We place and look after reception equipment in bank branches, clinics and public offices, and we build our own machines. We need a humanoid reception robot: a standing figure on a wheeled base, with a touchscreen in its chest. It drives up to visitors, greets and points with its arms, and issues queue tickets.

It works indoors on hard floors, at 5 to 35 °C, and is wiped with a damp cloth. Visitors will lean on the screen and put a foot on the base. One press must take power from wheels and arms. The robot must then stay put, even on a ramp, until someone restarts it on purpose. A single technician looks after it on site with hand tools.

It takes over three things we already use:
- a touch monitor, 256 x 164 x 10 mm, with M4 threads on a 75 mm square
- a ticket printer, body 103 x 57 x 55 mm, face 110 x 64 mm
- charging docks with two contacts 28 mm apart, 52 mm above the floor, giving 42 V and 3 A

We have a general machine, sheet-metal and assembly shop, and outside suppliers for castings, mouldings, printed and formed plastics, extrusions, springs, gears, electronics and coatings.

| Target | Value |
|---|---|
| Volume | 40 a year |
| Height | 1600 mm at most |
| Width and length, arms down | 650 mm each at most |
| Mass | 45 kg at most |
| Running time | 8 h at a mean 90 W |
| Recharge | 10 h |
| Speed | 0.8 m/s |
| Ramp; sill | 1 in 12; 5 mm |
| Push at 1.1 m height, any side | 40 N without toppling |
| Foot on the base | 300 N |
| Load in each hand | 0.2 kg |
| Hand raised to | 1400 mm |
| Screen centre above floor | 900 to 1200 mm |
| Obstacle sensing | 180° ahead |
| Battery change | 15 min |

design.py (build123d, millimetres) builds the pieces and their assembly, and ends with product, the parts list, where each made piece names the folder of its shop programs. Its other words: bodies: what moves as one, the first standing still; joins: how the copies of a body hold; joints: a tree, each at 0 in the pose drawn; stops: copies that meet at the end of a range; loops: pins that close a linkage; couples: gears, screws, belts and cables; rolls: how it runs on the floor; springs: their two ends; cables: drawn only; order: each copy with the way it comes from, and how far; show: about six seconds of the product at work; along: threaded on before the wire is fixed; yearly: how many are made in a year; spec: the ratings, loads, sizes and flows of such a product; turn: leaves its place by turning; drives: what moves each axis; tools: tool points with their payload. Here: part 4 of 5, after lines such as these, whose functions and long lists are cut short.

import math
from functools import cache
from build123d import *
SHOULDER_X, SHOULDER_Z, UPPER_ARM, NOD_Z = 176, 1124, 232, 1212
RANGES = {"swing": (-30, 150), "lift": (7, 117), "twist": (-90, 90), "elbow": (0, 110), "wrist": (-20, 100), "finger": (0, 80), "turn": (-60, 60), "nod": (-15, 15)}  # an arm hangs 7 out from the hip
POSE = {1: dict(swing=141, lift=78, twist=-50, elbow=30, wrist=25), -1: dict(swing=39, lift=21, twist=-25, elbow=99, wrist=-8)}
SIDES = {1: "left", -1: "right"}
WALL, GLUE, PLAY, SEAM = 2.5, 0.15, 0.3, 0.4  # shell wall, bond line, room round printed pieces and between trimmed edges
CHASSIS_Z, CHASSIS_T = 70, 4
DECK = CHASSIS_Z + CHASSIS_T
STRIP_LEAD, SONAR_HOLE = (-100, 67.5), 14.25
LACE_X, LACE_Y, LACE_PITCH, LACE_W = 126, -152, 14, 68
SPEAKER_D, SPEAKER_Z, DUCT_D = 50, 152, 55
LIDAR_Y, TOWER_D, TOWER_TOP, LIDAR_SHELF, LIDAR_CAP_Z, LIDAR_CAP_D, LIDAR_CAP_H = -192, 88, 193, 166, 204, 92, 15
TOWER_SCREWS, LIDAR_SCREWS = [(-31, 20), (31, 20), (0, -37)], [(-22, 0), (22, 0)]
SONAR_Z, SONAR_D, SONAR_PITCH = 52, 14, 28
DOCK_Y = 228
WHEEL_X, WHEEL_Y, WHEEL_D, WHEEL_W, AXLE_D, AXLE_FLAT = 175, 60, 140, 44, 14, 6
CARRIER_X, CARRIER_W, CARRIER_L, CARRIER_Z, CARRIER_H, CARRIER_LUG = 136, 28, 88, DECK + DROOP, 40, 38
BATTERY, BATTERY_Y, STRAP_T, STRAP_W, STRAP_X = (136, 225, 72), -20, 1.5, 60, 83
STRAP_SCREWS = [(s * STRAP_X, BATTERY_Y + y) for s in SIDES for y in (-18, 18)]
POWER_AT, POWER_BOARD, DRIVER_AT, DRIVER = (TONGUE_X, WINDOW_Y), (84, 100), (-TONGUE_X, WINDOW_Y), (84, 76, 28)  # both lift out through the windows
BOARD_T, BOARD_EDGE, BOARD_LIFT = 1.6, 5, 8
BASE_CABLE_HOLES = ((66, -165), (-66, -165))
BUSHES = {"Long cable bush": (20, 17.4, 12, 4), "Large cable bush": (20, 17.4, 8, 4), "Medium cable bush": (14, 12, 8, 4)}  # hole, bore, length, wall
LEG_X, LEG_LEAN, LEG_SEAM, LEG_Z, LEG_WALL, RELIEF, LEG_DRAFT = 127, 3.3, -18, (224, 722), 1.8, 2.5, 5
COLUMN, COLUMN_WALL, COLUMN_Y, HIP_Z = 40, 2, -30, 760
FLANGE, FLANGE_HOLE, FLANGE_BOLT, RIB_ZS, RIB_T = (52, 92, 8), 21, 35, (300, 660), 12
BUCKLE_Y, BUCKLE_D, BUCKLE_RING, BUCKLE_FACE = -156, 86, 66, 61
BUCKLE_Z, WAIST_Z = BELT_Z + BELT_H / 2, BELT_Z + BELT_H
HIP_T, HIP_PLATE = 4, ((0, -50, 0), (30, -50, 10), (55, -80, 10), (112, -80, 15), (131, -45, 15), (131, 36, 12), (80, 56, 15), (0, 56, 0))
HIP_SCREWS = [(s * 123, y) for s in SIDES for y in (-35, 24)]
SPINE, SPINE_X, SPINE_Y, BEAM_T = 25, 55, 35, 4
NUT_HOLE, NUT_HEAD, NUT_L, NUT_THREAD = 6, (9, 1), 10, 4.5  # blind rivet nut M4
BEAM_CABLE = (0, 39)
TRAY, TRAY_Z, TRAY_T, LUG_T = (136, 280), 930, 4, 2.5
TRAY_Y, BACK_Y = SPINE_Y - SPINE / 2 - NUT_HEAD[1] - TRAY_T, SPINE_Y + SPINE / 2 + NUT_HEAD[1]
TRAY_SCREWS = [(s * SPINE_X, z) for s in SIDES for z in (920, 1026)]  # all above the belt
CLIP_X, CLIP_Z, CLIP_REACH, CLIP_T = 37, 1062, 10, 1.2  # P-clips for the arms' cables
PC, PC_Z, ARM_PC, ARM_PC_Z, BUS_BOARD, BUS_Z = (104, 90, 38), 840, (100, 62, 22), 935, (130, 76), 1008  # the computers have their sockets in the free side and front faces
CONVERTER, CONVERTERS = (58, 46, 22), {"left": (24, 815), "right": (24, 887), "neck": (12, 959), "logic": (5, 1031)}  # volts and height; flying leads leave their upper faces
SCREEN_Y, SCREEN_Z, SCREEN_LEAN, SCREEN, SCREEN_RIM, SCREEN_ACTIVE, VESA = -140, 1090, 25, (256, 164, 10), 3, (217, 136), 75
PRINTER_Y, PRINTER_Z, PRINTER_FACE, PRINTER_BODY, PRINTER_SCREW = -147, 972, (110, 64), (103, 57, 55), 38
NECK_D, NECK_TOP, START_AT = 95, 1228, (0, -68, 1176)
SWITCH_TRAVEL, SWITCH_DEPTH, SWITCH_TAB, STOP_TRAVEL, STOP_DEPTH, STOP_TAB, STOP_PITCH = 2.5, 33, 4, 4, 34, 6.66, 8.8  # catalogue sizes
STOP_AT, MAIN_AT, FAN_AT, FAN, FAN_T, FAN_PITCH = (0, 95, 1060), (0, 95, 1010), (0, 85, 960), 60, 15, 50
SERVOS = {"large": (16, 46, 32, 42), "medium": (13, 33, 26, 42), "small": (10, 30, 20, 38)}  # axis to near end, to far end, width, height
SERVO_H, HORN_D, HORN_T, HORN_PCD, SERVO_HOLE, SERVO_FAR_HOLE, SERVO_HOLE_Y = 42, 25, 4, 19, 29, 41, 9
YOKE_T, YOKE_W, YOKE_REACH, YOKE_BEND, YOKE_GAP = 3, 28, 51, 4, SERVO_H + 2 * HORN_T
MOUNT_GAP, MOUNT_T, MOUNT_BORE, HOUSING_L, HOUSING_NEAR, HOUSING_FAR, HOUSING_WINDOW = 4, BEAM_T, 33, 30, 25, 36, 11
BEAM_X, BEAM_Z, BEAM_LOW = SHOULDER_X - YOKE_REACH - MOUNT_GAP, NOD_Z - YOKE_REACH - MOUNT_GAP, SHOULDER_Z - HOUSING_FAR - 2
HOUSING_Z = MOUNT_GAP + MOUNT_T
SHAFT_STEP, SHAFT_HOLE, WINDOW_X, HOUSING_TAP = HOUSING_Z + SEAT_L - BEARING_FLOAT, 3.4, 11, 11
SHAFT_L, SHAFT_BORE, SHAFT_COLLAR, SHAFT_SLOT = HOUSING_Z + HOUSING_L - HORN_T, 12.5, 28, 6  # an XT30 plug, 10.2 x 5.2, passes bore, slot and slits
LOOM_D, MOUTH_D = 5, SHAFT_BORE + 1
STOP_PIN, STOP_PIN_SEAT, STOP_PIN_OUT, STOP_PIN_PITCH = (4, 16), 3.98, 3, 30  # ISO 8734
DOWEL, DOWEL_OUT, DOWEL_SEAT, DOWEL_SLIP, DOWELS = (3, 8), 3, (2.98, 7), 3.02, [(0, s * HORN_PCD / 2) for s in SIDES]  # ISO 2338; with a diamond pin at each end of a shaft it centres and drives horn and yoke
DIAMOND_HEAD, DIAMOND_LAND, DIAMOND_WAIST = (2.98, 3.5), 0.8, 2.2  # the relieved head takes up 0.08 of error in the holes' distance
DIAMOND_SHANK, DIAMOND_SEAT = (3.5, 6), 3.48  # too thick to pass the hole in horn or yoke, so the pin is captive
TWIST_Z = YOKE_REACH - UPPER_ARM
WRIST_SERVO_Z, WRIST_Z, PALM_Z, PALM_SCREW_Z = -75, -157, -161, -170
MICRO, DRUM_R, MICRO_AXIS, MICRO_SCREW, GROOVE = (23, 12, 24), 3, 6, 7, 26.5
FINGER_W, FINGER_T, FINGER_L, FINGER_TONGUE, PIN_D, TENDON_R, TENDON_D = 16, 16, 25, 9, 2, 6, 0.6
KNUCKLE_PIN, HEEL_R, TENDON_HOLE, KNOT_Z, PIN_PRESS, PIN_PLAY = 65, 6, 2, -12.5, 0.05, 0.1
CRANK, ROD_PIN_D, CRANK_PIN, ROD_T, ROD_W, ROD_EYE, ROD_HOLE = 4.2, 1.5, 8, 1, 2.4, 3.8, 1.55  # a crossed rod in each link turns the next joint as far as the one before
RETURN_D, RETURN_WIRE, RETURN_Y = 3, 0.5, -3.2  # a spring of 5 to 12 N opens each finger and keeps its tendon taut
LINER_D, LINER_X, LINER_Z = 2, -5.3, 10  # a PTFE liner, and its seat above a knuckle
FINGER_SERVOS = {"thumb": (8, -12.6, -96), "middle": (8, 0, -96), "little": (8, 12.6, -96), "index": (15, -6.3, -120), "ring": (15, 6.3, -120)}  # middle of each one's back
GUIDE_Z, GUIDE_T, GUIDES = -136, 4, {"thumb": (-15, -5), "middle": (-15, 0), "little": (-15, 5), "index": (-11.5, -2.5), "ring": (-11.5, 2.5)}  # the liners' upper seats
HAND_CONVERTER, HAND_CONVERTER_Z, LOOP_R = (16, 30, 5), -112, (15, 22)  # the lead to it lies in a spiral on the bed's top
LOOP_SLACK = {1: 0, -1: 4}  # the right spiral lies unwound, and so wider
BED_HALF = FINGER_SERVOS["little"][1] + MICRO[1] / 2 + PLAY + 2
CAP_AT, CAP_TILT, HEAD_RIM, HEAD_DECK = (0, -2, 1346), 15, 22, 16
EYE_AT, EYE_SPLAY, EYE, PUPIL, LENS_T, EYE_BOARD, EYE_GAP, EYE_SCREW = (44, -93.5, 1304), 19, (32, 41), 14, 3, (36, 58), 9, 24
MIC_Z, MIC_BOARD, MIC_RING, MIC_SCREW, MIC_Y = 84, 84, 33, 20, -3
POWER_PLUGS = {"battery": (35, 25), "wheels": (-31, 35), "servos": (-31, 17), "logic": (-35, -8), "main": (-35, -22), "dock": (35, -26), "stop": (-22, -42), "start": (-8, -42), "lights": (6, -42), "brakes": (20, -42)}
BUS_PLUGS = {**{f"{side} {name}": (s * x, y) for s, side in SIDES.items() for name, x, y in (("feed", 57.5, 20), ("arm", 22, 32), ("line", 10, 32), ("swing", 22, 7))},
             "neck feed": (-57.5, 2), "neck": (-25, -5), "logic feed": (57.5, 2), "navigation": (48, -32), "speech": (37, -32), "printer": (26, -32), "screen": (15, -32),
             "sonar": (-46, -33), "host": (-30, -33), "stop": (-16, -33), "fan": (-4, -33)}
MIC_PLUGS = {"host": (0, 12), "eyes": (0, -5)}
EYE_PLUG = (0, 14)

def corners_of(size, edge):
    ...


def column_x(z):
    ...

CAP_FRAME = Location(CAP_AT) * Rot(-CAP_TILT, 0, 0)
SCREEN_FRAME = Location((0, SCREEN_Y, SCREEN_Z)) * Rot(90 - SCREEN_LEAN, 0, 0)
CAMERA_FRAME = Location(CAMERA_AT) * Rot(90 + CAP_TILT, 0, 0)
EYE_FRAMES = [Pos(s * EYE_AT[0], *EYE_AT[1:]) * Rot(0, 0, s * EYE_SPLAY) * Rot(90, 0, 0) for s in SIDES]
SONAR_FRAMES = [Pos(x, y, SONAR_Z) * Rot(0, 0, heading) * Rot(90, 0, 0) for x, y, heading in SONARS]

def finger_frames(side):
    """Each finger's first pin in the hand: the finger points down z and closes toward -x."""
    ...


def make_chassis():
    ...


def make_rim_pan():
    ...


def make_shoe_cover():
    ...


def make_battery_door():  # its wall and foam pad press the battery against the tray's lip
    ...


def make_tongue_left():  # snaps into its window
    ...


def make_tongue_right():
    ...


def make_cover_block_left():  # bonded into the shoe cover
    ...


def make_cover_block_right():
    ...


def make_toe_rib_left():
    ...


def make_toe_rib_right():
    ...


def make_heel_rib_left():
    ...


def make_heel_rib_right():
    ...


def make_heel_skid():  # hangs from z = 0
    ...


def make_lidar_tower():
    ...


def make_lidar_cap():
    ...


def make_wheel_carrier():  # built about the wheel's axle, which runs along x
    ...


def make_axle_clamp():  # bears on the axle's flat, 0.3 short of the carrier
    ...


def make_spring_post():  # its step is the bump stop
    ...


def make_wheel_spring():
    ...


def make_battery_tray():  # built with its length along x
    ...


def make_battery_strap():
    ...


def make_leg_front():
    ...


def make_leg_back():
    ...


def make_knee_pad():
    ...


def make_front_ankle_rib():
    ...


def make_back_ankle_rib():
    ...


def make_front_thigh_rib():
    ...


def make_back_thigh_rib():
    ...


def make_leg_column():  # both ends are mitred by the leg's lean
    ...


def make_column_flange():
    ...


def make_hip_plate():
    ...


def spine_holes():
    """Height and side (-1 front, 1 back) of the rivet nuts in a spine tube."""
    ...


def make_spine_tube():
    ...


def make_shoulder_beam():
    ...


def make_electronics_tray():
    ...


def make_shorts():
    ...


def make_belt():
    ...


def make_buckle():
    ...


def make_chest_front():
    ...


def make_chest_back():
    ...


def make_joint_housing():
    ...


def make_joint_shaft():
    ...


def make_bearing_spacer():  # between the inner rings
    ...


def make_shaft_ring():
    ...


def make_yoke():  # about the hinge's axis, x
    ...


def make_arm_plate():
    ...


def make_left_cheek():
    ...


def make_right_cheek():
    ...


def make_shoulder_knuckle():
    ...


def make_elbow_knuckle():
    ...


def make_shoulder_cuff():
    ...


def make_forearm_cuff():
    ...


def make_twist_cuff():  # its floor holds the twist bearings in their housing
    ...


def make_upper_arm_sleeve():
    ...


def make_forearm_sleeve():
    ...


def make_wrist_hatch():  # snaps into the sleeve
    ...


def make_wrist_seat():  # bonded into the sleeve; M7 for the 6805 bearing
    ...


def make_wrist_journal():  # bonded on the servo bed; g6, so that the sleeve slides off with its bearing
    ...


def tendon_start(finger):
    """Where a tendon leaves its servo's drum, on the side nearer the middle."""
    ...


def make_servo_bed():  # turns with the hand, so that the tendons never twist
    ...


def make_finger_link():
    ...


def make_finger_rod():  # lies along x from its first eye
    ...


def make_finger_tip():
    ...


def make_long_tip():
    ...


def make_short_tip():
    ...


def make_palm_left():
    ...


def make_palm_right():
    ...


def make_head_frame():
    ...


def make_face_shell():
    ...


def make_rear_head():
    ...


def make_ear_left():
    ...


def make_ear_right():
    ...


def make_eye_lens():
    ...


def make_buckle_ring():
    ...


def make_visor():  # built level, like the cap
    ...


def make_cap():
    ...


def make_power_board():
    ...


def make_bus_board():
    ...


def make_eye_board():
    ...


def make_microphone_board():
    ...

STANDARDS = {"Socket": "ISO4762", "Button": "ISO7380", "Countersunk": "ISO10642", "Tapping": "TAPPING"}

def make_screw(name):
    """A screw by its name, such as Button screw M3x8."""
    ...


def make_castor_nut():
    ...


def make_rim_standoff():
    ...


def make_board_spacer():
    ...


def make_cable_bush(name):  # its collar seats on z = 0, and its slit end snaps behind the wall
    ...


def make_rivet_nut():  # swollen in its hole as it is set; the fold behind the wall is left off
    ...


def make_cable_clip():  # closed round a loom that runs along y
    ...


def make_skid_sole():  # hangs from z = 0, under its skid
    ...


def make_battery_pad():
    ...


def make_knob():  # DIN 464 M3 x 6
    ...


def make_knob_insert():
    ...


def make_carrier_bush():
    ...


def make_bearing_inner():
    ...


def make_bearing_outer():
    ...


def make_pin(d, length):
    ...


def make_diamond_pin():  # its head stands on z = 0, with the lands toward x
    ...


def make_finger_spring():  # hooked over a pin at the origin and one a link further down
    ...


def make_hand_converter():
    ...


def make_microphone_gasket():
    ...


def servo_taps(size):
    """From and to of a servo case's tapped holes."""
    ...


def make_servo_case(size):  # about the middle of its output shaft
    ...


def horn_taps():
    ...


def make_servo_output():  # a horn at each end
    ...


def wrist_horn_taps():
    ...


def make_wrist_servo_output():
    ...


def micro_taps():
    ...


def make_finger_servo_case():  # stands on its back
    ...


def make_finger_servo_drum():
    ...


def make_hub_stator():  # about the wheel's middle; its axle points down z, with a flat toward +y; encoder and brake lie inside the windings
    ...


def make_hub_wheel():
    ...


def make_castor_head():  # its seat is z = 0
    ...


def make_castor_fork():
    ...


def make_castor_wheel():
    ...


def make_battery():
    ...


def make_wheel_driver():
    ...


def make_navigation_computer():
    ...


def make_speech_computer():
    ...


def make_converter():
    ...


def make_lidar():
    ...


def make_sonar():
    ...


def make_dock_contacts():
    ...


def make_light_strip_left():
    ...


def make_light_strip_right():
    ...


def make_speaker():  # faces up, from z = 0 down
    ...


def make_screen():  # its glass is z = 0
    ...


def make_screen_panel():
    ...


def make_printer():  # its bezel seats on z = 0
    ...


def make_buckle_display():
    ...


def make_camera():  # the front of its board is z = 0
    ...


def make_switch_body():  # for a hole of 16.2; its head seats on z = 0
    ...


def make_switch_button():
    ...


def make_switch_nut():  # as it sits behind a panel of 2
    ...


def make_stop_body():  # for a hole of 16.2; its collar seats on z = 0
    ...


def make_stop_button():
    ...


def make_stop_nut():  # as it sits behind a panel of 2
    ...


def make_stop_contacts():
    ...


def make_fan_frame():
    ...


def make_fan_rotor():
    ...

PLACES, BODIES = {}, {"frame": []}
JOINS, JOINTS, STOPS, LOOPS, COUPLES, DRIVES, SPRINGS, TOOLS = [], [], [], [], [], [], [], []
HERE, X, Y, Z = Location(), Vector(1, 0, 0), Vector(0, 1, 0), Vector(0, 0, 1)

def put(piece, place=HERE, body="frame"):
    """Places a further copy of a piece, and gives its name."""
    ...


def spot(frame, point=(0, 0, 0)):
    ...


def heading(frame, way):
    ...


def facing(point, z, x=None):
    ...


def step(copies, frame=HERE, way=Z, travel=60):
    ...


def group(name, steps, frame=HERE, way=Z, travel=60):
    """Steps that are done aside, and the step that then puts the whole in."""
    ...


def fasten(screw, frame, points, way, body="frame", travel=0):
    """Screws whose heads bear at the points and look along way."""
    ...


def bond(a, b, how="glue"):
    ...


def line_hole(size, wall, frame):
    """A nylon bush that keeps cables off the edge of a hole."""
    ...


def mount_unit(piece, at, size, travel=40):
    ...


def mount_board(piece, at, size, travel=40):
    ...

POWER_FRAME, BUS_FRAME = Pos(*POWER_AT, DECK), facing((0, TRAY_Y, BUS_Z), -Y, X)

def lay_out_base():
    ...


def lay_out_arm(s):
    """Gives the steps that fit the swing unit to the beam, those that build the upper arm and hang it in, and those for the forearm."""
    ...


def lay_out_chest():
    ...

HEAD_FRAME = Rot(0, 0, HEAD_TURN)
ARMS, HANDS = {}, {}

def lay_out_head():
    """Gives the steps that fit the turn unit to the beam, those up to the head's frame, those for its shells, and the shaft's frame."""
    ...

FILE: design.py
def lay_out_robot():
    order, closing = lay_out_base()
    bond(belt := put("Belt"), pants := put("Shorts"))
    order += group("shorts", [step(pants), step(belt, travel=30)], travel=200)
    hip, tubes, beam = put("Hip plate", Pos(0, 0, HIP_Z)), [put("Spine tube", Pos(s * SPINE_X, SPINE_Y, 0)) for s in SIDES], put("Shoulder beam")
    for tube in tubes:
        bond(tube, hip, "weld")  # MIG fillets
        bond(tube, beam, "weld")
    turn, neck, head_shells, neck_shaft = lay_out_head()
    arms = [lay_out_arm(s) for s in SIDES]
    frame = [step(hip), step(tubes), step(beam)]
    for tube, s in zip(tubes, SIDES):
        for z, way in spine_holes():
            bond(nut := put("Rivet nut", facing((s * SPINE_X, SPINE_Y + way * SPINE / 2, z), Y * way)), tube, "crimp")
            frame.append(step(nut, way=Y * way, travel=15))
    frame += [line_hole("Medium", beam, Pos(*BEAM_CABLE, BEAM_Z)), *turn, *arms[0][0], *arms[1][0]]
    frame += [step(put("Electronics tray", facing((0, TRAY_Y + TRAY_T, TRAY_Z), -Y, X)), way=-Y), fasten("Button screw M4x16", HERE, [(x, TRAY_Y, z) for x, z in TRAY_SCREWS], -Y)]
    clips = [facing((s * CLIP_X, TRAY_Y, CLIP_Z), -Y, -Z) for s in SIDES]
    frame += [step([put("Cable clip", at) for at in clips], way=-Y, travel=20)] + [fasten("Button screw M4x8", at, [(CLIP_REACH, 0, 2 * CLIP_T + 0.2)], Z) for at in clips]
    for volts, z in CONVERTERS.values():
        frame += mount_unit(f"Converter {volts} V", facing((0, TRAY_Y + TRAY_T, z), Y, X), CONVERTER)
    frame += mount_unit("Navigation computer", facing((0, TRAY_Y, PC_Z), -Y, X), PC) + mount_unit("Speech computer", facing((0, TRAY_Y, ARM_PC_Z), -Y, X), ARM_PC) + mount_board("Bus board", BUS_FRAME, BUS_BOARD)
    order += group("torso frame", frame, travel=180) + [{**line_hole("Long", hip, Pos(s * column_x(HIP_Z), COLUMN_Y, HIP_Z + HIP_T)), "travel": 160} for s in SIDES]
    order += [fasten("Socket screw M8x12", HERE, [(s * column_x(HIP_Z), COLUMN_Y + t * FLANGE_BOLT, HIP_Z + HIP_T) for s in SIDES for t in SIDES], Z, travel=160), fasten("Tapping screw 2.9x13", HERE, [(x, y, HIP_Z + HIP_T) for x, y in HIP_SCREWS], Z, travel=160)]
    return order + arms[0][1] + arms[1][1] + neck + lay_out_chest() + head_shells + arms[0][2] + arms[1][2] + closing, neck_shaft


ORDER, NECK_SHAFT = lay_out_robot()


# ================================================================ cables and tendons
CABLES = []


def along(body, frame, *points):
    """Points (x, y, z, heading) of a cable on one body."""
    return [[body, spot(frame, p[:3]), heading(frame, p[3])] for p in points]


def fixed(*points):
    return along("frame", HERE, *points)


def backward(points):
    return [[body, at, [-v for v in way]] for body, at, way in points[::-1]]


def cable(d, colour, *stretches):
    CABLES.append({"d": d, "finish": colour + " rubber", "through": [p for stretch in stretches for p in stretch]})


def twin(colour, *stretches, d=1.2, tabs=([], [])):
    """Two cores side by side: the way out, and a black one back. At a switch they part, each to its own tab."""
    points, across = [p for stretch in stretches for p in stretch], Vector(1, 2, 3)
    shifts = [across := (across - Vector(way) * across.dot(Vector(way))).normalized() for _, _, way in points]
    for s, finish, tab in zip(SIDES, (colour, "black"), tabs):
        cable(d, finish, [[body, [round(v, 2) for v in Vector(at) + shift * (s * (d / 2 + 0.05))], way] for (body, at, way), shift in zip(points, shifts)], tab)


def switch_tabs(frame):
    """A push button's common tab, and its normally open one."""
    return [along("frame", frame, (x, 0, -SWITCH_DEPTH, Z)) for x in (0, SWITCH_TAB)]


def stop_tabs(s):
    """Both tabs of one of the stop button's two normally closed contacts."""
    return [fixed((s * STOP_PITCH / 2, STOP_AT[1] - STOP_DEPTH, STOP_AT[2] + t * STOP_TAB, Y)) for t in SIDES]


def plug(frame, at, way=-Z):
    return along("frame", frame, (*at, BOARD_LIFT + BOARD_T + 9, way))


def riser(s, dx, dy):
    """From a toe, under the chassis and up a leg's column to above the hip plate."""
    (x, y), foot, up = BASE_CABLE_HOLES[s < 0], s * column_x(DECK), Vector(-s * math.tan(math.radians(LEG_LEAN)), 0, 1)
    run, low = Vector(foot - x, COLUMN_Y - y, 0).normalized(), CHASSIS_Z - 20 - dy / 2
    return fixed((x + dx, y - dy, CHASSIS_Z + 2, -Z), (x + dx + 20 * run.X, y - dy + 20 * run.Y, low, run), (foot + dx - 20 * run.X, COLUMN_Y + dy - 20 * run.Y, low, run), (foot + dx, COLUMN_Y + dy, CHASSIS_Z + 2, Z),
                 (s * column_x(140) + dx, COLUMN_Y + dy, 140, up), (s * column_x(HIP_Z) + dx, COLUMN_Y + dy, HIP_Z + HIP_T, up))


def through_shaft(body, frame):
    """In at a joint shaft's slot, and out through its yoke."""
    return along(body, frame, (-SHAFT_COLLAR / 2, 0, SHAFT_STEP + 5.5, X), (2, 0, SHAFT_STEP - 10.5, -Z), (0, 0, 0, -Z))


def round_servo(body, frame, start, half):
    """A slack turn over a servo inside its ball, from the angle at which the cable comes in to the socket in its outer side."""
    angles = [start + 34 + (270 - start - 34) * k / 3 for k in range(4)]
    turn = [(-31 * math.sin(a), 0, -31 * math.cos(a), (-math.cos(a), 0, math.sin(a))) for a in map(math.radians, angles)]
    return along(body, frame, *turn, (half, 0, -14, -X))


def converter_lead(name, x):
    """Out of a converter's upper face, and over to the back."""
    y, z = TRAY_Y + TRAY_T + 8, CONVERTERS[name][1] + CONVERTER[1] / 2
    return fixed((x, y, z, Z), (x, y + 15, z + 15, Y))


def terminal(name):
    """Into a screw terminal at the bus board's edge."""
    x, y = BUS_PLUGS[name + " feed"]
    return along("frame", BUS_FRAME, (x + math.copysign(6, x), y, BOARD_LIFT + BOARD_T + 5, -X * x))

def wire_base():
    power = {name: plug(POWER_FRAME, at) for name, at in POWER_PLUGS.items()}
    out = {name: backward(at) for name, at in power.items()}
    twin("red", fixed((48, BATTERY_Y - BATTERY[1] / 2, 126, -Y), (68, -152, 128, X), (108, -138, 128, X), (142, -136, 124, (1, 0, -0.4))), power["battery"], d=4.5)
    cable(6, "red", out["wheels"], fixed((72, -139, 113, (-1, -0.5, 0)), (0, -141, 102, -X), (DRIVER_AT[0] + DRIVER[1] / 2, -140, 90, -X)))
    twin("orange", out["brakes"], fixed((124, -194, 112, (-1, 0.6, 0)), (52, -154, 120, (-1, 0.5, 0)), (0, -143, 114, -X), (DRIVER_AT[0] + DRIVER[1] / 2, -150, 96, -X)))
    splice = fixed((12, 60, CONVERTERS["left"][1] + 15, Z))
    cable(6, "red", out["servos"], fixed((78, -152, 108, (-1, -0.7, 0))), riser(1, 0, -4), fixed((80, -10, 795, Y), (72, 42, 798, (-0.4, 1, 0)), (40, 60, 803, -X)), splice)
    for name in ("left", "right", "neck"):
        cable(5, "red", splice, fixed((12, 60, CONVERTERS[name][1] + CONVERTER[1] / 2, Z)), backward(converter_lead(name, 12)))
    cable(4, "red", out["logic"], fixed((76, -171, 104, -X)), riser(1, 0, 5.5), fixed((74, 10, 840, (0, 0.6, 1)), (74, 44, 1030, Z), (45, 55, 1082, (-1, 0, 0.3)), (4, 57, 1078, (-1, 0, -0.3))), backward(converter_lead("logic", -12)))
    cable(2, "green", out["servos"], fixed((78, -130, 102, (-0.4, 1, 0)), (STRAP_X, -62, 88, Y), (*STRAP_SCREWS[0], DECK + 2 * STRAP_T + 2, -Z)))  # ties the frame to the supply's minus
    cable(4, "black", out["dock"], fixed((135, -182, 116, (-1, 0.2, 0)), (88, -174, 114, (-1, 0.2, -0.2)), (70, -170, 72, -Z), (56, -160, 56, (-0.8, 0.6, 0)), (0, -60, 54, Y), (0, DOCK_Y - 16, SONAR_Z, Y)))
    twin("red", out["main"], fixed((74, -175, 108, (-1, 0.8, 0))), riser(1, -5.5, -2.5), fixed((83, -4, 830, (0, 0.5, 1)), (81, 52, 945, (0, 0.1, 1)), (40, 54, 1006, (-1, 0, 0.2)), (14, 51, MAIN_AT[2], -X)), tabs=switch_tabs(facing(MAIN_AT, Y, X)))
    twin("yellow", out["stop"], fixed((80, -187, 114, (-1, 1, 0))), riser(1, -5, 3), fixed((80, 0, 830, (0, 0.5, 1)), (78, 50, 940, (0, 0.1, 1)), (40, 58, 1045, (-1, 0, 0.6)), (14, 50, STOP_AT[2], -X)), tabs=stop_tabs(1))
    twin("green", out["start"], fixed((88, -186, 118, (-1, 0.8, 0))), riser(1, 5.5, -2), fixed((84, -36, 900, Z), (40, -52, 1080, (-0.5, -0.2, 1)), (SWITCH_TAB / 2, START_AT[1], START_AT[2] - SWITCH_DEPTH - 12, Z)), tabs=switch_tabs(Location(START_AT))[::-1])
    for s, side in SIDES.items():
        axle = along(side + " suspension", HERE, (s * (CARRIER_X - CARRIER_W / 2 - 2), WHEEL_Y, WHEEL_D / 2 + 2, (-s, 0, 0.5)))
        over = fixed((95, 56, 110, Z), (55, 45, 156, -X), (-55, 35, 156, -X), (-90, 0, 125, (-0.2, -1, -0.4)), (-90, -60, 118, -Y), (-140, DRIVER_AT[1] + DRIVER[0] / 2, 94, -Y)) if s > 0 else fixed((-96, 50, 96, (0.4, -0.7, 1)), (-86, 0, 108, -Y), (-86, -58, 106, -Y), (-100, DRIVER_AT[1] + DRIVER[0] / 2, 92, -Y))
        cable(6, "black", axle, over)
        twin("grey", fixed((s * (LACE_X - 12.5), LACE_Y, SPEAKER_Z - 12, -X * s), (s * 78, -160, 120, (-0.4 * s, -0.1, -1))), riser(s, 5 * s, 3), fixed((s * 86, -20, 880, Z), (s * 74, 4, ARM_PC_Z - 14, (-s, 0.3, 0.6)), (s * ARM_PC[0] / 2, 8, ARM_PC_Z - 12, -X * s)))
        below = fixed((s * 230, *STRIP_LEAD, -X * s), (s * 218, STRIP_LEAD[0], 66, (-s, 0, -0.2)), (s * 150, -135, 62, (-s, -0.4, 0))) + fixed(*[(-30, -182, 62, X)] * (s < 0), (66 + 6 * s, -163 + 2 * s, 69, Z))
        twin("red", below, fixed((84, -170 + 2 * s, 120, (1, -0.6, 0.3)), (114, -194 + 2 * s, 116, (1, -0.8, -0.4))), power["lights"])
    back = [along("frame", frame, (x, 0, -16, -Z)) for frame, x in zip(SONAR_FRAMES + SONAR_FRAMES[:1] + SONAR_FRAMES[2:], (10, 14, -4, -10, -14))]
    cable(3, "grey", back[1], fixed((182, -235, SONAR_Z, Y), (122, -182, SONAR_Z - 8, -X), (40, -225, SONAR_Z - 4, (-0.7, -0.7, 0))), backward(back[0]))
    cable(3, "grey", back[3], fixed((-40, -225, SONAR_Z - 4, (-0.7, 0.7, 0)), (-122, -184, SONAR_Z - 8, -X), (-176, -235, SONAR_Z, -Y)), backward(back[2]))
    cable(3, "grey", back[4], fixed((-184, -235, SONAR_Z + 4, Y), (-160, -140, SONAR_Z, (0.3, 1, 0))), riser(-1, -3, -5)[2:], fixed((-88, -30, 900, Z), (-62, -22, 968, (1, 0, 0.6))), plug(BUS_FRAME, BUS_PLUGS["sonar"]))
    cable(3, "black", fixed((0, LIDAR_Y + 26, LIDAR_SHELF, -Z), (-8, LIDAR_Y + 12, 118, (-0.5, -0.2, -1)), (-28, LIDAR_Y + 21, DECK + 26, (-0.8, 0.6, 0)), (-44, -161, DECK + 25, (-1, 0.4, -0.2))), riser(-1, 5, 2), fixed((-80, -14, 800, (0, 0.2, 1)), (-PC[0] / 2, -5, PC_Z - 18, X)))
    cable(3, "blue", fixed((DRIVER_AT[0] + DRIVER[1] / 2, -165, 90, X)), riser(-1, 3, -5), fixed((-82, -18, 835, (0, 0.2, 1)), (-PC[0] / 2, -5, PC_Z + 18, X)))


def wire_torso():
    for name, s in (("left", 1), ("right", -1), ("neck", -1)):
        z, to = CONVERTERS[name][1] + CONVERTER[1] / 2, BUS_Z + BUS_PLUGS[name + " feed"][1]
        rise = [(s * 86, 44, (z + to) / 2 + 15, (0, -0.3, 1))] * (name != "neck")
        cable(5, "red", converter_lead(name, -12), fixed((-12 + s * 20, 63, z + 19, (s, 0, 0.2)), (s * 64, 58, z + 30, (s, -0.3, 0.3)), *rise, (s * 86, 22, to - 4, (0, -1, 0.3))), terminal(name))
    cable(5, "red", converter_lead("logic", 12)[:1], fixed((22, 14, 1078, (0.6, -1, 0)), (62, -6, 1066, (1, 0, -0.6)), (84, 0, 1030, -Z)), terminal("logic"))
    out, front = {name: backward(plug(BUS_FRAME, at)) for name, at in BUS_PLUGS.items()}, TRAY_Y - ARM_PC[2]
    cable(4, "red", out["navigation"], fixed((62, -24, 955, (0.5, 0, -1)), (86, -8, PC_Z + 50, -Z), (PC[0] / 2, -5, PC_Z + 20, -X)))
    cable(4, "red", out["speech"], fixed((37, -36, 955, -Z), (37, front, ARM_PC_Z, Y)))
    cable(4, "blue", fixed((-ARM_PC[0] / 2, 4, ARM_PC_Z - 22, -X), (-88, 0, (ARM_PC_Z + PC_Z) / 2 + 6, -Z), (-PC[0] / 2, -5, PC_Z + 34, X)))
    cable(3, "black", out["host"], fixed((-30, -34, 958, -Z), (-30, front, ARM_PC_Z + 6, Y)))
    cable(5, "black", fixed((8, front, ARM_PC_Z + 18, -Y), (4, -60, 1010, (0, -0.5, 1))), along("frame", SCREEN_FRAME, (0, 0, -SCREEN[2], Z)))
    cable(3, "red", out["screen"], fixed((15, -56, 1020, (0, -0.5, 1))), along("frame", SCREEN_FRAME, (15, 0, -SCREEN[2], Z)))
    cable(4, "black", fixed((-8, front, ARM_PC_Z, -Y), (-8, PRINTER_Y + PRINTER_BODY[2], PRINTER_Z, -Y)))
    cable(4, "red", out["printer"], fixed((8, PRINTER_Y + PRINTER_BODY[2], PRINTER_Z, -Y)))
    cable(3, "black", fixed((-20, front, ARM_PC_Z - 18, -Y), (0, -125, WAIST_Z + 10, -Y), (0, BUCKLE_Y + 6, WAIST_Z + 10, -Y)))
    twin("yellow", out["stop"], fixed((-34, -24, 984, (-1, 0, 0.4)), (-78, 10, 1040, (0, 1, 0.4)), (-66, 54, STOP_AT[2] - STOP_TAB, X), (-14, 51, STOP_AT[2], X)), tabs=stop_tabs(-1))
    twin("red", out["fan"], fixed((20, -26, 986, X), (76, 8, 988, (0.2, 1, 0)), (74, 58, 975, (-0.4, 1, -0.2)), (FAN / 2, FAN_AT[1] - 8, FAN_AT[2], -X)))
    cable(3.5, "black", out["neck"], fixed((-16, -28, 1030, Z), (-4, -24, BEAM_Z - MOUNT_T - HOUSING_L - SERVO_H, Z)))
    cable(3, "black", fixed((-SERVOS["medium"][2] / 2, -10, 1092, -X), (-30, 14, 1102, (0, 1, 0.8)), (-29, 29, 1120, Z)), through_shaft("turn", NECK_SHAFT), along("nod", HEAD_FRAME, (0, 6, NOD_Z - SERVOS["medium"][0], Z)))
    cap = HEAD_FRAME * CAP_FRAME
    board_at = cap * Pos(0, MIC_Y, MIC_Z - 6)
    rise = fixed((ARM_PC[0] / 2, 8, ARM_PC_Z + 16, X), (80, 18, 985, (0, 0.3, 1)), (70, 56, 1055, (-0.6, 0.3, 1)), (20, 50, 1100, (-0.8, -0.3, 0.6)), (*BEAM_CABLE, BEAM_Z - 8, Z), (*BEAM_CABLE, BEAM_Z + 6, Z))
    cable(5, "grey", rise, along("nod", HEAD_FRAME, (6, 38, NOD_Z + 25, Z)), along("nod", cap, (0, 45, HEAD_DECK, Z)), along("nod", board_at, (*MIC_PLUGS["host"], 0, Z)))
    beside = BEAM_CABLE[0] + 4.2, BEAM_CABLE[1]  # the camera's USB lead runs beside the head's harness
    usb = fixed((ARM_PC[0] / 2, 8, ARM_PC_Z + 24, X), (75, 15, 995, (0, 0.3, 1)), (70, 55, 1063, (-0.6, 0.3, 1)), (24, 50, 1104, (-0.8, -0.3, 0.6)), (*beside, BEAM_Z - 8, Z), (*beside, BEAM_Z + 6, Z))
    cable(3, "black", usb, along("nod", HEAD_FRAME, (11, 37, NOD_Z + 25, Z)), along("nod", cap, (8, 45, HEAD_DECK, Z), (10, 5, 56, -Y)), along("nod", cap * CAMERA_FRAME, (0, 0, -20 - BOARD_T, Z)))
    for s, eye in zip(SIDES, EYE_FRAMES):
        twin("red", along("nod", board_at, (*MIC_PLUGS["eyes"], 0, -Z)), along("nod", cap, (s * 16, -45, HEAD_DECK, -Z)), along("nod", HEAD_FRAME * eye, (*EYE_PLUG, -7 - LENS_T - EYE_GAP - BOARD_T, Z)))


def wire_arm(s):
    side, arm, pose, hand = SIDES[s], ARMS[s], POSE[s], HANDS[s]
    lift, elbow, wrist, upper, forearm = side + " lift", side + " elbow", side + " wrist", arm["upper"], arm["forearm"]
    start, x = backward(plug(BUS_FRAME, BUS_PLUGS[side + " arm"])), s * (SHOULDER_X - YOKE_REACH - SHAFT_STEP - 5.5)
    behind = 1 if pose["swing"] > 90 else -1  # the side on which the shaft's slot lies
    y = TRAY_Y - CLIP_T - LOOM_D / 2
    clipped = fixed((s * 17, -18, 1051, Z), (s * 14, -2, CLIP_Z, Y), (s * (CLIP_X - 6), y, CLIP_Z, X * s), (s * 70, y, CLIP_Z, X * s))
    cable(4, "red", start, clipped[:1])
    cable(2, "blue", backward(plug(BUS_FRAME, BUS_PLUGS[side + " line"])), clipped[:1])
    if pose["lift"] > sum(RANGES["lift"]) / 2:  # both arms have looms of one length: what a raised arm gives back hangs in the chest
        bight = (s * 96, y + behind * 24, 1054, (0, behind, 0)), (x, behind * 65, 1095, Z)
    else:
        bight = (s * 87, y + behind * 14, 1066, (s * 0.3, behind, 0.3)), (x, behind * 44, 1122, Z)
    cable(LOOM_D, "black", clipped, fixed(*bight, (x, behind * 28, 1140, (0, -behind, 0.1))), through_shaft(side + " swing", arm["swing_shaft"]), round_servo(lift, upper, 90 + pose["lift"], SERVOS["large"][2] / 2))
    cable(3.5, "black", backward(plug(BUS_FRAME, BUS_PLUGS[side + " swing"])), fixed((s * 42, -26, 1036, (s, 0, 1)), (s * 63, 0, SHOULDER_Z - SERVOS["large"][1], Z)))
    near, top, y = -SERVOS["medium"][0], TWIST_Z + HOUSING_Z + HOUSING_L + SERVO_H, math.copysign(10, s * pose["twist"])
    cable(LOOM_D, "black", along(lift, upper, (0, 0, -SERVOS["large"][1], -Z), (-28, -y, top + 8, -Z), (near, -y, top - 8, X)))
    slot = TWIST_Z + SHAFT_STEP + 6.5
    if pose["elbow"] < sum(RANGES["elbow"]) / 2:  # what a straight elbow gives back lies in the upper arm
        bight = (-33, 0, top - 13, (-5, -y, -4)), (-37, -1.2 * y, top - 31, -Z), (-38, y / 2, slot, (2, y, -2)), (-21, 1.7 * y, slot - 1, X)
    else:
        bight = (-36, y, top - 30, -Z), (-24, y, slot, (1, 0, -0.3))
    cable(LOOM_D, "black", along(lift, upper, (near, y, top - 10, -X), *bight), through_shaft(side + " twist", arm["twist_shaft"]), round_servo(elbow, forearm, 180 - pose["elbow"], SERVOS["medium"][2] / 2))
    wide, low = SERVOS["small"][2] / 2, WRIST_SERVO_Z + 4
    cable(3, "black", along(elbow, forearm, (-near, 15, 2, X), (23, 17, -10, -Z), (22, 18.5, -50, -Z), (20, 20, -61, -Z), (18, wide, low, -Y)))
    first, last, level = 140 - s * sum(RANGES["wrist"]) / 2, 430 - s * pose["wrist"], WRIST_SERVO_Z - HORN_T / 2
    turns = [(LOOP_R[0] + (LOOP_R[1] - LOOP_R[0]) * k / 6 + LOOP_SLACK[s] * math.sin(math.pi * k / 6), math.radians(first + (last - first) * k / 6)) for k in range(7)]
    spiral = [(r * math.cos(a), r * math.sin(a), level, (-math.sin(a), math.cos(a), 0)) for r, a in turns]
    y, top = BED_HALF + HAND_CONVERTER[2] / 2, HAND_CONVERTER_Z + HAND_CONVERTER[1] / 2
    cable(2.5, "black", along(elbow, forearm, (4 + 8 * s, wide, low, (-1, 1, -0.4)), *spiral[:3]), along(wrist, forearm, *spiral[3:]), along(wrist, hand, (-3, 27, level - 9, -Z), (3, y, top, (0.5, -0.3, -1))))
    for finger in FINGER_SERVOS:
        wire_finger(s, finger)


def wire_finger(s, finger):
    """Its servo's lead, which turns with the bed, and its tendon, which runs in a liner from the bed to the knuckle."""
    name, wrist, hand, (_, y, z) = f"{SIDES[s]} {finger}", SIDES[s] + " wrist", HANDS[s], FINGER_SERVOS[finger]
    knuckle, beside, top, flank = hand * finger_frames(s)[finger], BED_HALF + HAND_CONVERTER[2] / 2, z + MICRO[0] / 2, y + math.copysign(MICRO[1] / 2, y)
    if y > 0:
        lead = (0, beside, z - 4, -X), (-6, flank, z - 4, -Y)
    elif finger == "index":
        lead = (-5, 2 + PLAY - BED_HALF, z + 18, -Y), (-5, -beside, z + 10, -Z), (-5, flank, z, Y)
    else:
        lead = (0, beside, z - 4, -X), (-6, beside, top - 5, Z), (-6, beside - 6, top + 1.2, -Y), (-6, y + 6, top + 1.2, -Y), (-6, y, top, (0, -1, -0.5))
    cable(1.5, "orange", along(wrist, hand, *lead))
    (a, b), inward = GUIDES[finger], 11
    liner = along(wrist, hand, (a, b, GUIDE_Z + GUIDE_T - 1, -Z), (a, b, GUIDE_Z, -Z), (a + inward, 0.6 * b, WRIST_Z + 2, -Z), (a + inward, 0.6 * b, PALM_SCREW_Z - 6, -Z))
    liner += along(wrist, knuckle, (LINER_X, 0, FINGER_L - 3, -Z), (LINER_X, 0, LINER_Z, -Z))
    end = along(name, knuckle, (-TENDON_R, 0, 0, -Z), (-0.7 * TENDON_R, 0, -0.72 * TENDON_R, (1, 0, -1)), (-1, 0, KNOT_Z + 3, -Z), (-1, 0, KNOT_Z, -Z))
    CABLES.append({"d": LINER_D, "finish": "white", "through": liner})
    CABLES.append({"d": TENDON_D, "finish": "white", "through": along(name + " drum", hand, (*tendon_start(finger)[0], -Z)) + liner + end})


wire_base()
wire_torso()
for arm_side in SIDES:
    wire_arm(arm_side)


def copies(piece, shape):
    return [place * shape for place in PLACES[piece]]


if __name__ == "__main__":
    assembly = Compound(children=[
        *copies("Chassis", make_chassis()),  # Chassis
        *copies("Castor head", make_castor_head()),  # Castor head
        *copies("Castor fork", make_castor_fork()),  # Castor fork
        *copies("Castor wheel", make_castor_wheel()),  # Castor wheel
        *copies("Castor nut", make_castor_nut()),  # Castor nut
        *copies("Wheel carrier", make_wheel_carrier()),  # Wheel carrier
        *copies("Hub motor stator", make_hub_stator()),  # Hub motor stator
        *copies("Hub motor wheel", make_hub_wheel()),  # Hub motor wheel
        *copies("Carrier bush", make_carrier_bush()),  # Carrier bush
        *copies("Wheel spring", make_wheel_spring()),  # Wheel spring
        *copies("Spring post", make_spring_post()),  # Spring post
        *copies("Large cable bush", make_cable_bush("Large cable bush")),  # Large cable bush
        *copies("Battery tray", make_battery_tray()),  # Battery tray
        *copies("Battery strap", make_battery_strap()),  # Battery strap
        *copies("Wheel driver", make_wheel_driver()),  # Wheel driver
        *copies("Board spacer", make_board_spacer()),  # Board spacer
        *copies("Power board", make_power_board()),  # Power board
        *copies("Shoe cover", make_shoe_cover()),  # Shoe cover
        *copies("Cover block left", make_cover_block_left()),  # Cover block left
        *copies("Cover block right", make_cover_block_right()),  # Cover block right
        *copies("Toe rib left", make_toe_rib_left()),  # Toe rib left
        *copies("Toe rib right", make_toe_rib_right()),  # Toe rib right
        *copies("Heel rib left", make_heel_rib_left()),  # Heel rib left
        *copies("Heel rib right", make_heel_rib_right()),  # Heel rib right
        *copies("Heel skid", make_heel_skid()),  # Heel skid
        *copies("Skid sole", make_skid_sole()),  # Skid sole
        *copies("Axle clamp", make_axle_clamp()),  # Axle clamp
        *copies("Lidar tower", make_lidar_tower()),  # Lidar tower
        *copies("Lidar cap", make_lidar_cap()),  # Lidar cap
        *copies("Lidar", make_lidar()),  # Lidar
        *copies("Leg column", make_leg_column()),  # Leg column
        *copies("Column flange", make_column_flange()),  # Column flange
        *copies("Leg front", make_leg_front()),  # Leg front
        *copies("Front ankle rib", make_front_ankle_rib()),  # Front ankle rib
        *copies("Front thigh rib", make_front_thigh_rib()),  # Front thigh rib
        *copies("Knee pad", make_knee_pad()),  # Knee pad
        *copies("Leg back", make_leg_back()),  # Leg back
        *copies("Back ankle rib", make_back_ankle_rib()),  # Back ankle rib
        *copies("Back thigh rib", make_back_thigh_rib()),  # Back thigh rib
        *copies("Long cable bush", make_cable_bush("Long cable bush")),  # Long cable bush
        *copies("Rim standoff", make_rim_standoff()),  # Rim standoff
        *copies("Rim pan", make_rim_pan()),  # Rim pan
        *copies("Sonar", make_sonar()),  # Sonar
        *copies("Dock contacts", make_dock_contacts()),  # Dock contacts
        *copies("Light strip left", make_light_strip_left()),  # Light strip left
        *copies("Light strip right", make_light_strip_right()),  # Light strip right
        *copies("Battery door", make_battery_door()),  # Battery door
        *copies("Battery pad", make_battery_pad()),  # Battery pad
        *copies("Battery", make_battery()),  # Battery
        *copies("Tongue left", make_tongue_left()),  # Tongue left
        *copies("Speaker", make_speaker()),  # Speaker
        *copies("Tongue right", make_tongue_right()),  # Tongue right
        *copies("Belt", make_belt()),  # Belt
        *copies("Shorts", make_shorts()),  # Shorts
        *copies("Hip plate", make_hip_plate()),  # Hip plate
        *copies("Spine tube", make_spine_tube()),  # Spine tube
        *copies("Shoulder beam", make_shoulder_beam()),  # Shoulder beam
        *copies("Joint housing", make_joint_housing()),  # Joint housing
        *copies("Joint shaft", make_joint_shaft()),  # Joint shaft
        *copies("Bearing outer ring", make_bearing_outer()),  # Bearing outer ring
        *copies("Bearing inner ring", make_bearing_inner()),  # Bearing inner ring
        *copies("Bearing spacer", make_bearing_spacer()),  # Bearing spacer
        *copies("Neck servo case", make_servo_case("medium")),  # Neck servo case
        *copies("Neck servo output", make_servo_output()),  # Neck servo output
        *copies("Shaft ring", make_shaft_ring()),  # Shaft ring
        *copies("Yoke", make_yoke()),  # Yoke
        *copies("Dowel", make_pin(*DOWEL)),  # Dowel
        *copies("Stop pin", make_pin(*STOP_PIN)),  # Stop pin
        *copies("Diamond pin", make_diamond_pin()),  # Diamond pin
        *copies("Head frame", make_head_frame()),  # Head frame
        *copies("Face shell", make_face_shell()),  # Face shell
        *copies("Rear head", make_rear_head()),  # Rear head
        *copies("Eye lens", make_eye_lens()),  # Eye lens
        *copies("Ear left", make_ear_left()),  # Ear left
        *copies("Eye board", make_eye_board()),  # Eye board
        *copies("Ear right", make_ear_right()),  # Ear right
        *copies("Cap", make_cap()),  # Cap
        *copies("Camera", make_camera()),  # Camera
        *copies("Microphone board", make_microphone_board()),  # Microphone board
        *copies("Microphone gasket", make_microphone_gasket()),  # Microphone gasket
        *copies("Visor", make_visor()),  # Visor
        *copies("Shoulder servo case", make_servo_case("large")),  # Shoulder servo case
        *copies("Shoulder servo output", make_servo_output()),  # Shoulder servo output
        *copies("Wrist servo case", make_servo_case("small")),  # Wrist servo case
        *copies("Wrist servo output", make_wrist_servo_output()),  # Wrist servo output
        *copies("Servo bed", make_servo_bed()),  # Servo bed
        *copies("Palm left", make_palm_left()),  # Palm left
        *copies("Wrist journal", make_wrist_journal()),  # Wrist journal
        *copies("Finger servo case", make_finger_servo_case()),  # Finger servo case
        *copies("Finger servo output", make_finger_servo_drum()),  # Finger servo output
        *copies("Finger link", make_finger_link()),  # Finger link
        *copies("Finger pin", make_pin(PIN_D, FINGER_W)),  # Finger pin
        *copies("Finger rod", make_finger_rod()),  # Finger rod
        *copies("Finger spring", make_finger_spring()),  # Finger spring
        *copies("Rod pin", make_pin(ROD_PIN_D, FINGER_W)),  # Rod pin
        *copies("Crank pin", make_pin(ROD_PIN_D, CRANK_PIN)),  # Crank pin
        *copies("Hand converter", make_hand_converter()),  # Hand converter
        *copies("Finger tip", make_finger_tip()),  # Finger tip
        *copies("Long tip", make_long_tip()),  # Long tip
        *copies("Short tip", make_short_tip()),  # Short tip
        *copies("Knuckle pin", make_pin(PIN_D, KNUCKLE_PIN)),  # Knuckle pin
        *copies("Knuckle rod pin", make_pin(ROD_PIN_D, KNUCKLE_PIN)),  # Knuckle rod pin
        *copies("Elbow knuckle", make_elbow_knuckle()),  # Elbow knuckle
        *copies("Forearm cuff", make_forearm_cuff()),  # Forearm cuff
        *copies("Forearm sleeve", make_forearm_sleeve()),  # Forearm sleeve
        *copies("Wrist hatch", make_wrist_hatch()),  # Wrist hatch
        *copies("Wrist seat", make_wrist_seat()),  # Wrist seat
        *copies("Knob insert", make_knob_insert()),  # Knob insert
        *copies("Elbow servo case", make_servo_case("medium")),  # Elbow servo case
        *copies("Elbow servo output", make_servo_output()),  # Elbow servo output
        *copies("Knob", make_knob()),  # Knob
        *copies("Arm plate", make_arm_plate()),  # Arm plate
        *copies("Shoulder knuckle", make_shoulder_knuckle()),  # Shoulder knuckle
        *copies("Upper arm sleeve", make_upper_arm_sleeve()),  # Upper arm sleeve
        *copies("Shoulder cuff", make_shoulder_cuff()),  # Shoulder cuff
        *copies("Twist cuff", make_twist_cuff()),  # Twist cuff
        *copies("Left cheek", make_left_cheek()),  # Left cheek
        *copies("Right cheek", make_right_cheek()),  # Right cheek
        *copies("Palm right", make_palm_right()),  # Palm right
        *copies("Rivet nut", make_rivet_nut()),  # Rivet nut
        *copies("Medium cable bush", make_cable_bush("Medium cable bush")),  # Medium cable bush
        *copies("Electronics tray", make_electronics_tray()),  # Electronics tray
        *copies("Cable clip", make_cable_clip()),  # Cable clip
        *copies("Converter 24 V", make_converter()),  # Converter 24 V
        *copies("Converter 12 V", make_converter()),  # Converter 12 V
        *copies("Converter 5 V", make_converter()),  # Converter 5 V
        *copies("Navigation computer", make_navigation_computer()),  # Navigation computer
        *copies("Speech computer", make_speech_computer()),  # Speech computer
        *copies("Bus board", make_bus_board()),  # Bus board
        *copies("Buckle", make_buckle()),  # Buckle
        *copies("Buckle display", make_buckle_display()),  # Buckle display
        *copies("Buckle ring", make_buckle_ring()),  # Buckle ring
        *copies("Chest front", make_chest_front()),  # Chest front
        *copies("Screen", make_screen()),  # Screen
        *copies("Screen panel", make_screen_panel()),  # Screen panel
        *copies("Printer", make_printer()),  # Printer
        *copies("Start switch body", make_switch_body()),  # Start switch body
        *copies("Start switch button", make_switch_button()),  # Start switch button
        *copies("Start switch nut", make_switch_nut()),  # Start switch nut
        *copies("Chest back", make_chest_back()),  # Chest back
        *copies("Stop switch body", make_stop_body()),  # Stop switch body
        *copies("Stop switch button", make_stop_button()),  # Stop switch button
        *copies("Stop switch nut", make_stop_nut()),  # Stop switch nut
        *copies("Stop switch contacts", make_stop_contacts()),  # Stop switch contacts
        *copies("Main switch body", make_switch_body()),  # Main switch body
        *copies("Main switch button", make_switch_button()),  # Main switch button
        *copies("Main switch nut", make_switch_nut()),  # Main switch nut
        *copies("Fan frame", make_fan_frame()),  # Fan frame
        *copies("Fan rotor", make_fan_rotor()),  # Fan rotor
        *copies("Button screw M3x14", make_screw("Button screw M3x14")),  # Button screw M3x14
        *copies("Button screw M3x20", make_screw("Button screw M3x20")),  # Button screw M3x20
        *copies("Button screw M3x6", make_screw("Button screw M3x6")),  # Button screw M3x6
        *copies("Button screw M3x8", make_screw("Button screw M3x8")),  # Button screw M3x8

        *copies("Button screw M4x16", make_screw("Button screw M4x16")),  # Button screw M4x16
        *copies("Button screw M4x8", make_screw("Button screw M4x8")),  # Button screw M4x8
        *copies("Countersunk screw M3x8", make_screw("Countersunk screw M3x8")),  # Countersunk screw M3x8
        *copies("Countersunk screw M5x20", make_screw("Countersunk screw M5x20")),  # Countersunk screw M5x20
        *copies("Socket screw M2x8", make_screw("Socket screw M2x8")),  # Socket screw M2x8
        *copies("Socket screw M3x12", make_screw("Socket screw M3x12")),  # Socket screw M3x12
        *copies("Socket screw M3x40", make_screw("Socket screw M3x40")),  # Socket screw M3x40
        *copies("Socket screw M3x45", make_screw("Socket screw M3x45")),  # Socket screw M3x45
        *copies("Socket screw M6x16", make_screw("Socket screw M6x16")),  # Socket screw M6x16
        *copies("Socket screw M6x20", make_screw("Socket screw M6x20")),  # Socket screw M6x20
        *copies("Socket screw M8x12", make_screw("Socket screw M8x12")),  # Socket screw M8x12
        *copies("Tapping screw 2.2x6.5", make_screw("Tapping screw 2.2x6.5")),  # Tapping screw 2.2x6.5
        *copies("Tapping screw 2.9x13", make_screw("Tapping screw 2.9x13")),  # Tapping screw 2.9x13
        *copies("Tapping screw 2.9x16", make_screw("Tapping screw 2.9x16")),  # Tapping screw 2.9x16
        *copies("Tapping screw 2.9x19", make_screw("Tapping screw 2.9x19")),  # Tapping screw 2.9x19
        *copies("Tapping screw 2.9x22", make_screw("Tapping screw 2.9x22")),  # Tapping screw 2.9x22
    ])


# ================================================================ the product
WHITE, GREY, COPPER, BLACK, STEEL = "#f1f1ec paint", "#7f8888 paint", "#b9764a paint", "#141414 paint", "mild steel S235"
MADE = {
    ("PA12", WHITE): ("Shorts", "Chest front", "Chest back", "Left cheek", "Right cheek", "Shoulder knuckle", "Elbow knuckle", "Upper arm sleeve", "Forearm sleeve", "Palm left", "Palm right", "Face shell", "Rear head"),
    ("PA12", "white plastic"): ("Finger link", "Finger tip", "Long tip", "Short tip", "Servo bed", "Head frame", "Front ankle rib", "Back ankle rib", "Front thigh rib", "Back thigh rib", "Cover block left", "Cover block right",
                                "Toe rib left", "Toe rib right", "Heel rib left", "Heel rib right"),
    ("PA12", GREY): ("Tongue left", "Tongue right", "Lidar tower", "Lidar cap", "Knee pad", "Battery door"),
    ("PA12", COPPER): ("Shoulder cuff", "Twist cuff", "Forearm cuff", "Wrist hatch", "Visor"),
    ("PA12", BLACK): ("Belt", "Buckle", "Cap"),
    ("PA12", "#e2561e paint"): ("Ear left", "Ear right"),
    ("ABS", GREY): ("Shoe cover", "Leg front", "Leg back"),
    ("ABS", "#1d1c26 plastic"): ("Rim pan",),
    ("acrylic", "#3f7fe0 plastic"): ("Eye lens", "Buckle ring"),
    (STEEL, "black paint"): ("Chassis", "Leg column", "Column flange", "Hip plate", "Spine tube"),
    (STEEL, "zinc steel"): ("Axle clamp",),
    ("stainless steel 304", "stainless steel"): ("Finger rod",),
    ("structural steel S355", "black paint"): ("Shoulder beam",),
    ("galvanised steel DX51D", "zinc steel"): ("Battery tray", "Battery strap"),
    ("stainless steel 303", "stainless steel"): ("Spring post",),
    ("spring steel", "blackened steel"): ("Wheel spring",),
    ("aluminium 6061-T6", "aluminium"): ("Wheel carrier", "Heel skid", "Joint housing", "Joint shaft", "Bearing spacer", "Shaft ring", "Wrist seat", "Wrist journal"),
    ("aluminium 5052-H32", "aluminium"): ("Yoke", "Arm plate", "Electronics tray"),
    ("FR4", "green"): ("Power board", "Bus board", "Microphone board"),
    ("FR4", "black"): ("Eye board",),
}
PITCHES = {2: 0.4, 3: 0.5, 4: 0.7, 8: 1.25, 16: 1}


def threads(d, spans, male=False):
    return [{"male": male, "d": d, "pitch": PITCHES[d], "from": list(a), "to": list(b)} for a, b in spans]


def bought(name, material, finish, grams, tapped=None):
    return {"bought": name, "material": material, "finish": finish, "grams": grams, **({"threads": tapped} if tapped else {})}


def servo_unit(unit, name, size, grams):
    return {unit + " case": bought(name, "aluminium", "black plastic", grams - 18, threads(3, servo_taps(size))), unit + " output": bought(name, "aluminium", "aluminium", 18, threads(3, wrist_horn_taps() if size == "small" else horn_taps()))}


def switch_unit(unit, action, colour):
    name = f"panel push button 16 mm, {action}, flush, 3 A"
    return {unit + " body": bought(name, "stainless steel 304", "stainless steel", 13.7, threads(16, [((0, 0, 0), (0, 0, -15))], True)), unit + " button": bought(name, "stainless steel 304", colour, 2.3),
            unit + " nut": bought(name, "nickel brass", "nickel", 2.4, threads(16, [((0, 0, -2), (0, 0, -5))]))}


CASTOR, HUB, FINGER_SERVO = "swivel castor 50 x 18 with stem M8 x 15, 40 kg", "hub motor 5.5 inch 36 V 150 W with encoder of 1024 lines, spring-applied brake 5 N m 7 W and solid tyre", "micro bus servo 6 V 0.23 N m, 1 A at stall, 300 degrees, with drum"
MONITOR, AXIAL_FAN, EMERGENCY_STOP = "touch monitor 10.1 inch 5 V 5 W, VESA 75", "axial fan 60 x 60 x 15, 5 V 1 W", "emergency stop button 16 mm, 30 mm head, twist release, 2 NC"
PIECES = {
    **{name: {"folder": name.lower().replace(" ", "_"), "material": material, "finish": finish} for (material, finish), names in MADE.items() for name in names},
    **{name: {"bought": f"{STANDARDS[name.split()[0]]} {name.split()[2]}"} for name in PLACES if " screw " in name},
    **servo_unit("Shoulder servo", "brushless bus servo 24 V 11.8 N m, 4 A at stall, with magnetic encoder and two horns", "large", 175),
    **servo_unit("Elbow servo", "brushless bus servo 24 V 4.4 N m, 2.3 A at stall, with magnetic encoder and two horns", "medium", 100),
    **servo_unit("Neck servo", "bus servo 12 V 2.9 N m, 2.7 A at stall, with magnetic encoder and two horns", "medium", 75),
    **servo_unit("Wrist servo", "bus servo 24 V 2.9 N m, 1.4 A at stall, with magnetic encoder", "small", 60),
    "Finger servo case": bought(FINGER_SERVO, "PA6", "black plastic", 12, threads(2, micro_taps())),
    "Finger servo output": bought(FINGER_SERVO, "acetal", "white plastic", 2),
    "Hub motor stator": bought(HUB, "steel", "steel", 1600),
    "Hub motor wheel": bought(HUB, "aluminium", "black rubber", 1150),
    "Castor head": bought(CASTOR, "zinc steel", "zinc steel", 34, threads(8, [((0, 0, 0), (0, 0, 15))], True)),
    "Castor fork": bought(CASTOR, "zinc steel", "zinc steel", 57),
    "Castor wheel": bought(CASTOR, "rubber", "dark grey", 32),
    "Castor nut": {"bought": "ISO7040 M8"},
    "Bearing outer ring": {"bought": "BEARING 6805"},
    "Bearing inner ring": {"bought": "BEARING 6805"},
    "Finger pin": bought(f"knurled hinge pin {PIN_D} x {FINGER_W}", "stainless steel 304", "stainless steel", 0.4),
    "Knuckle pin": bought(f"knurled hinge pin {PIN_D} x {KNUCKLE_PIN}", "stainless steel 304", "stainless steel", 1.6),
    "Rod pin": bought(f"knurled hinge pin {ROD_PIN_D} x {FINGER_W}", "stainless steel 304", "stainless steel", 0.22),
    "Crank pin": bought(f"knurled hinge pin {ROD_PIN_D} x {CRANK_PIN}", "stainless steel 304", "stainless steel", 0.11),
    "Knuckle rod pin": bought(f"knurled hinge pin {ROD_PIN_D} x {KNUCKLE_PIN}", "stainless steel 304", "stainless steel", 0.9),
    "Finger spring": bought(f"extension spring with eyes, wire {RETURN_WIRE}, {RETURN_D} across, free length 24, 1.2 N/mm", "spring steel", "steel", 0.4),
    "Dowel": {"bought": "ISO2338 3x8"},
    "Stop pin": bought(f"hardened dowel pin {STOP_PIN[0]} m6 x {STOP_PIN[1]}, steel, ISO 8734", "hardened steel, 60 HRC", "ground steel", 1.58),
    "Diamond pin": bought(f"diamond locating pin, shank {DIAMOND_SHANK[0]} m6 x {DIAMOND_SHANK[1]}, small head {DIAMOND_HEAD[0]} x {DIAMOND_HEAD[1]}, hardened", "steel", "steel", 0.57),
    "Hand converter": bought("DC-DC converter module 24 V to 6 V 6 A", "FR4", "black plastic", 6),
    "Microphone gasket": bought("self-adhesive foam ring 11 x 6.5 x 2", "foam", "black", 0.03),
    "Carrier bush": bought("sintered bronze bush 10 x 14 x 20", "sintered bronze", "bronze", 10),
    **{name: bought(f"nylon snap bush for a hole of {hole} in a wall of {wall}", "PA6", "black plastic", round(hole * length / 180, 2)) for name, (hole, _, length, wall) in BUSHES.items()},
    "Cable clip": bought("nylon P-clip 5 mm, 10 wide, M4, black", "PA6", "black plastic", 0.55),
    "Rivet nut": bought("blind rivet nut M4, flat head, sheet 0.5-3, steel", "zinc steel", "zinc steel", 1.4, threads(4, [((0, 0, NUT_THREAD - NUT_L), (0, 0, -NUT_L))])),
    "Knob": bought("knurled thumb screw M3 x 6, with collar, head 12 x 7.5", "stainless steel 304", "stainless steel", 3.7, threads(3, [((0, 0, 0), (0, 0, -6))], True)),
    "Knob insert": {"bought": "INSERT M3x4"},
    "Battery pad": bought("self-adhesive foam pad 90 x 30 x 5", "foam", "black", 1.5),
    "Skid sole": bought("rubber foot 20 x 5 with bevelled edge, 70 Shore A", "rubber", "black rubber", 1.6),
    "Board spacer": bought("nylon spacer sleeve 3.2 x 6 x 8", "PA6", "white plastic", 0.2),
    "Rim standoff": bought("hexagon standoff M4 x 35, male and female", "brass", "brass", 11, threads(4, [((0, 0, 0), (0, 0, 10))]) + threads(4, [((0, 0, 35), (0, 0, 41))], True)),
    "Battery": bought("lithium-ion battery pack 37 V 25.6 Ah with protection board for 50 A, fuse and thermistor", "PVC", "blue plastic", 4800),
    "Wheel driver": bought("dual hub motor driver 36 V 2 x 8 A, encoder inputs, CAN", "aluminium", "black", 330),
    "Navigation computer": bought("fanless mini computer 5 V 20 W with inertial sensor and wireless", "aluminium", "dark grey", 620),
    "Speech computer": bought("cased ARM computer 5 V 10 W with 2 x 3 W amplifier", "aluminium", "aluminium", 230),
    **{f"Converter {volts} V": bought(f"DC-DC converter module 37 V to {volts} V {amps} A", "aluminium", "aluminium", 140) for volts, amps in ((24, 16), (12, 8), (5, 15))},
    "Lidar": bought("360 degree lidar 905 nm 5 V 2 W, sealed", "PC", "black plastic", 190, threads(3, [((x, y, 0), (x, y, 7)) for x, y in LIDAR_SCREWS])),
    "Sonar": bought("ultrasonic range sensor pair 5 V, RS-485", "ABS", "grey", 14),
    "Dock contacts": bought("charging contact block 42 V 3 A, two poles", "brass", "nickel", 25),
    **{"Light strip " + side: {**bought("LED light strip 36 V 2 W in a red TPU jacket, cut to length", "TPU", "#7a1218 plastic", 20), "flexible": True} for side in SIDES.values()},
    "Speaker": bought("waterproof loudspeaker 50 x 16, 4 ohm 3 W", "zinc steel", "black", 38),
    "Screen": bought(MONITOR, "aluminium", "black plastic", 540, threads(4, [((x, y, -SCREEN[2]), (x, y, -3)) for x, y in corners_of((VESA, VESA), 0)])),
    "Screen panel": bought(MONITOR, "PC", "#1767c4 plastic", 75),
    "Printer": bought("thermal panel printer 58 mm 5 V 3 A with port strip", "ABS", "#e4e4e2 plastic", 200, threads(3, [((s * PRINTER_SCREW, 0, -PRINTER_BODY[2]), (s * PRINTER_SCREW, 0, 8 - PRINTER_BODY[2])) for s in SIDES])),
    "Buckle display": bought("round backlit display module 2.1 inch 5 V", "glass", "#15151f plastic", 25),
    "Camera": bought("USB board camera 5 V with M12 lens", "ABS", "black plastic", 12),
    **switch_unit("Start switch", "momentary", "blackened steel"),
    **switch_unit("Main switch", "latching", "stainless steel"),
    "Stop switch body": bought(EMERGENCY_STOP, "PA6", "black plastic", 5, threads(16, [((0, 0, -9.5), (0, 0, -0.5))], True)),
    "Stop switch button": bought(EMERGENCY_STOP, "PA6", "red plastic", 6),
    "Stop switch nut": bought(EMERGENCY_STOP, "PA6", "grey plastic", 1.5, threads(16, [((0, 0, -5.9), (0, 0, -2))])),
    "Stop switch contacts": bought(EMERGENCY_STOP, "PA6", "grey plastic", 5),
    "Fan frame": bought(AXIAL_FAN, "PBT-GF30", "black plastic", 24),
    "Fan rotor": bought(AXIAL_FAN, "PBT-GF30", "dark grey plastic", 17),
}


def gesture(s, **angles):
    return {f"{SIDES[s]} {axis}": angle - POSE[s][axis] for axis, angle in angles.items()}


def grip(angle):
    return {f"{side} {finger}": angle * (0.5 if finger == "thumb" else 1) for side in SIDES.values() for finger in FINGER_SERVOS}


product = {
    "name": "Humanoid reception robot",
    "yearly": 40,  # built to order
    "pieces": PIECES,
    "bodies": BODIES,
    # Machine screws and knobs go in with medium thread locker.
    "joins": JOINS,
    "joints": JOINTS,
    "stops": STOPS,
    "loops": LOOPS,
    "couples": COUPLES,
    "springs": SPRINGS,
    "drives": DRIVES,
    "tools": TOOLS,
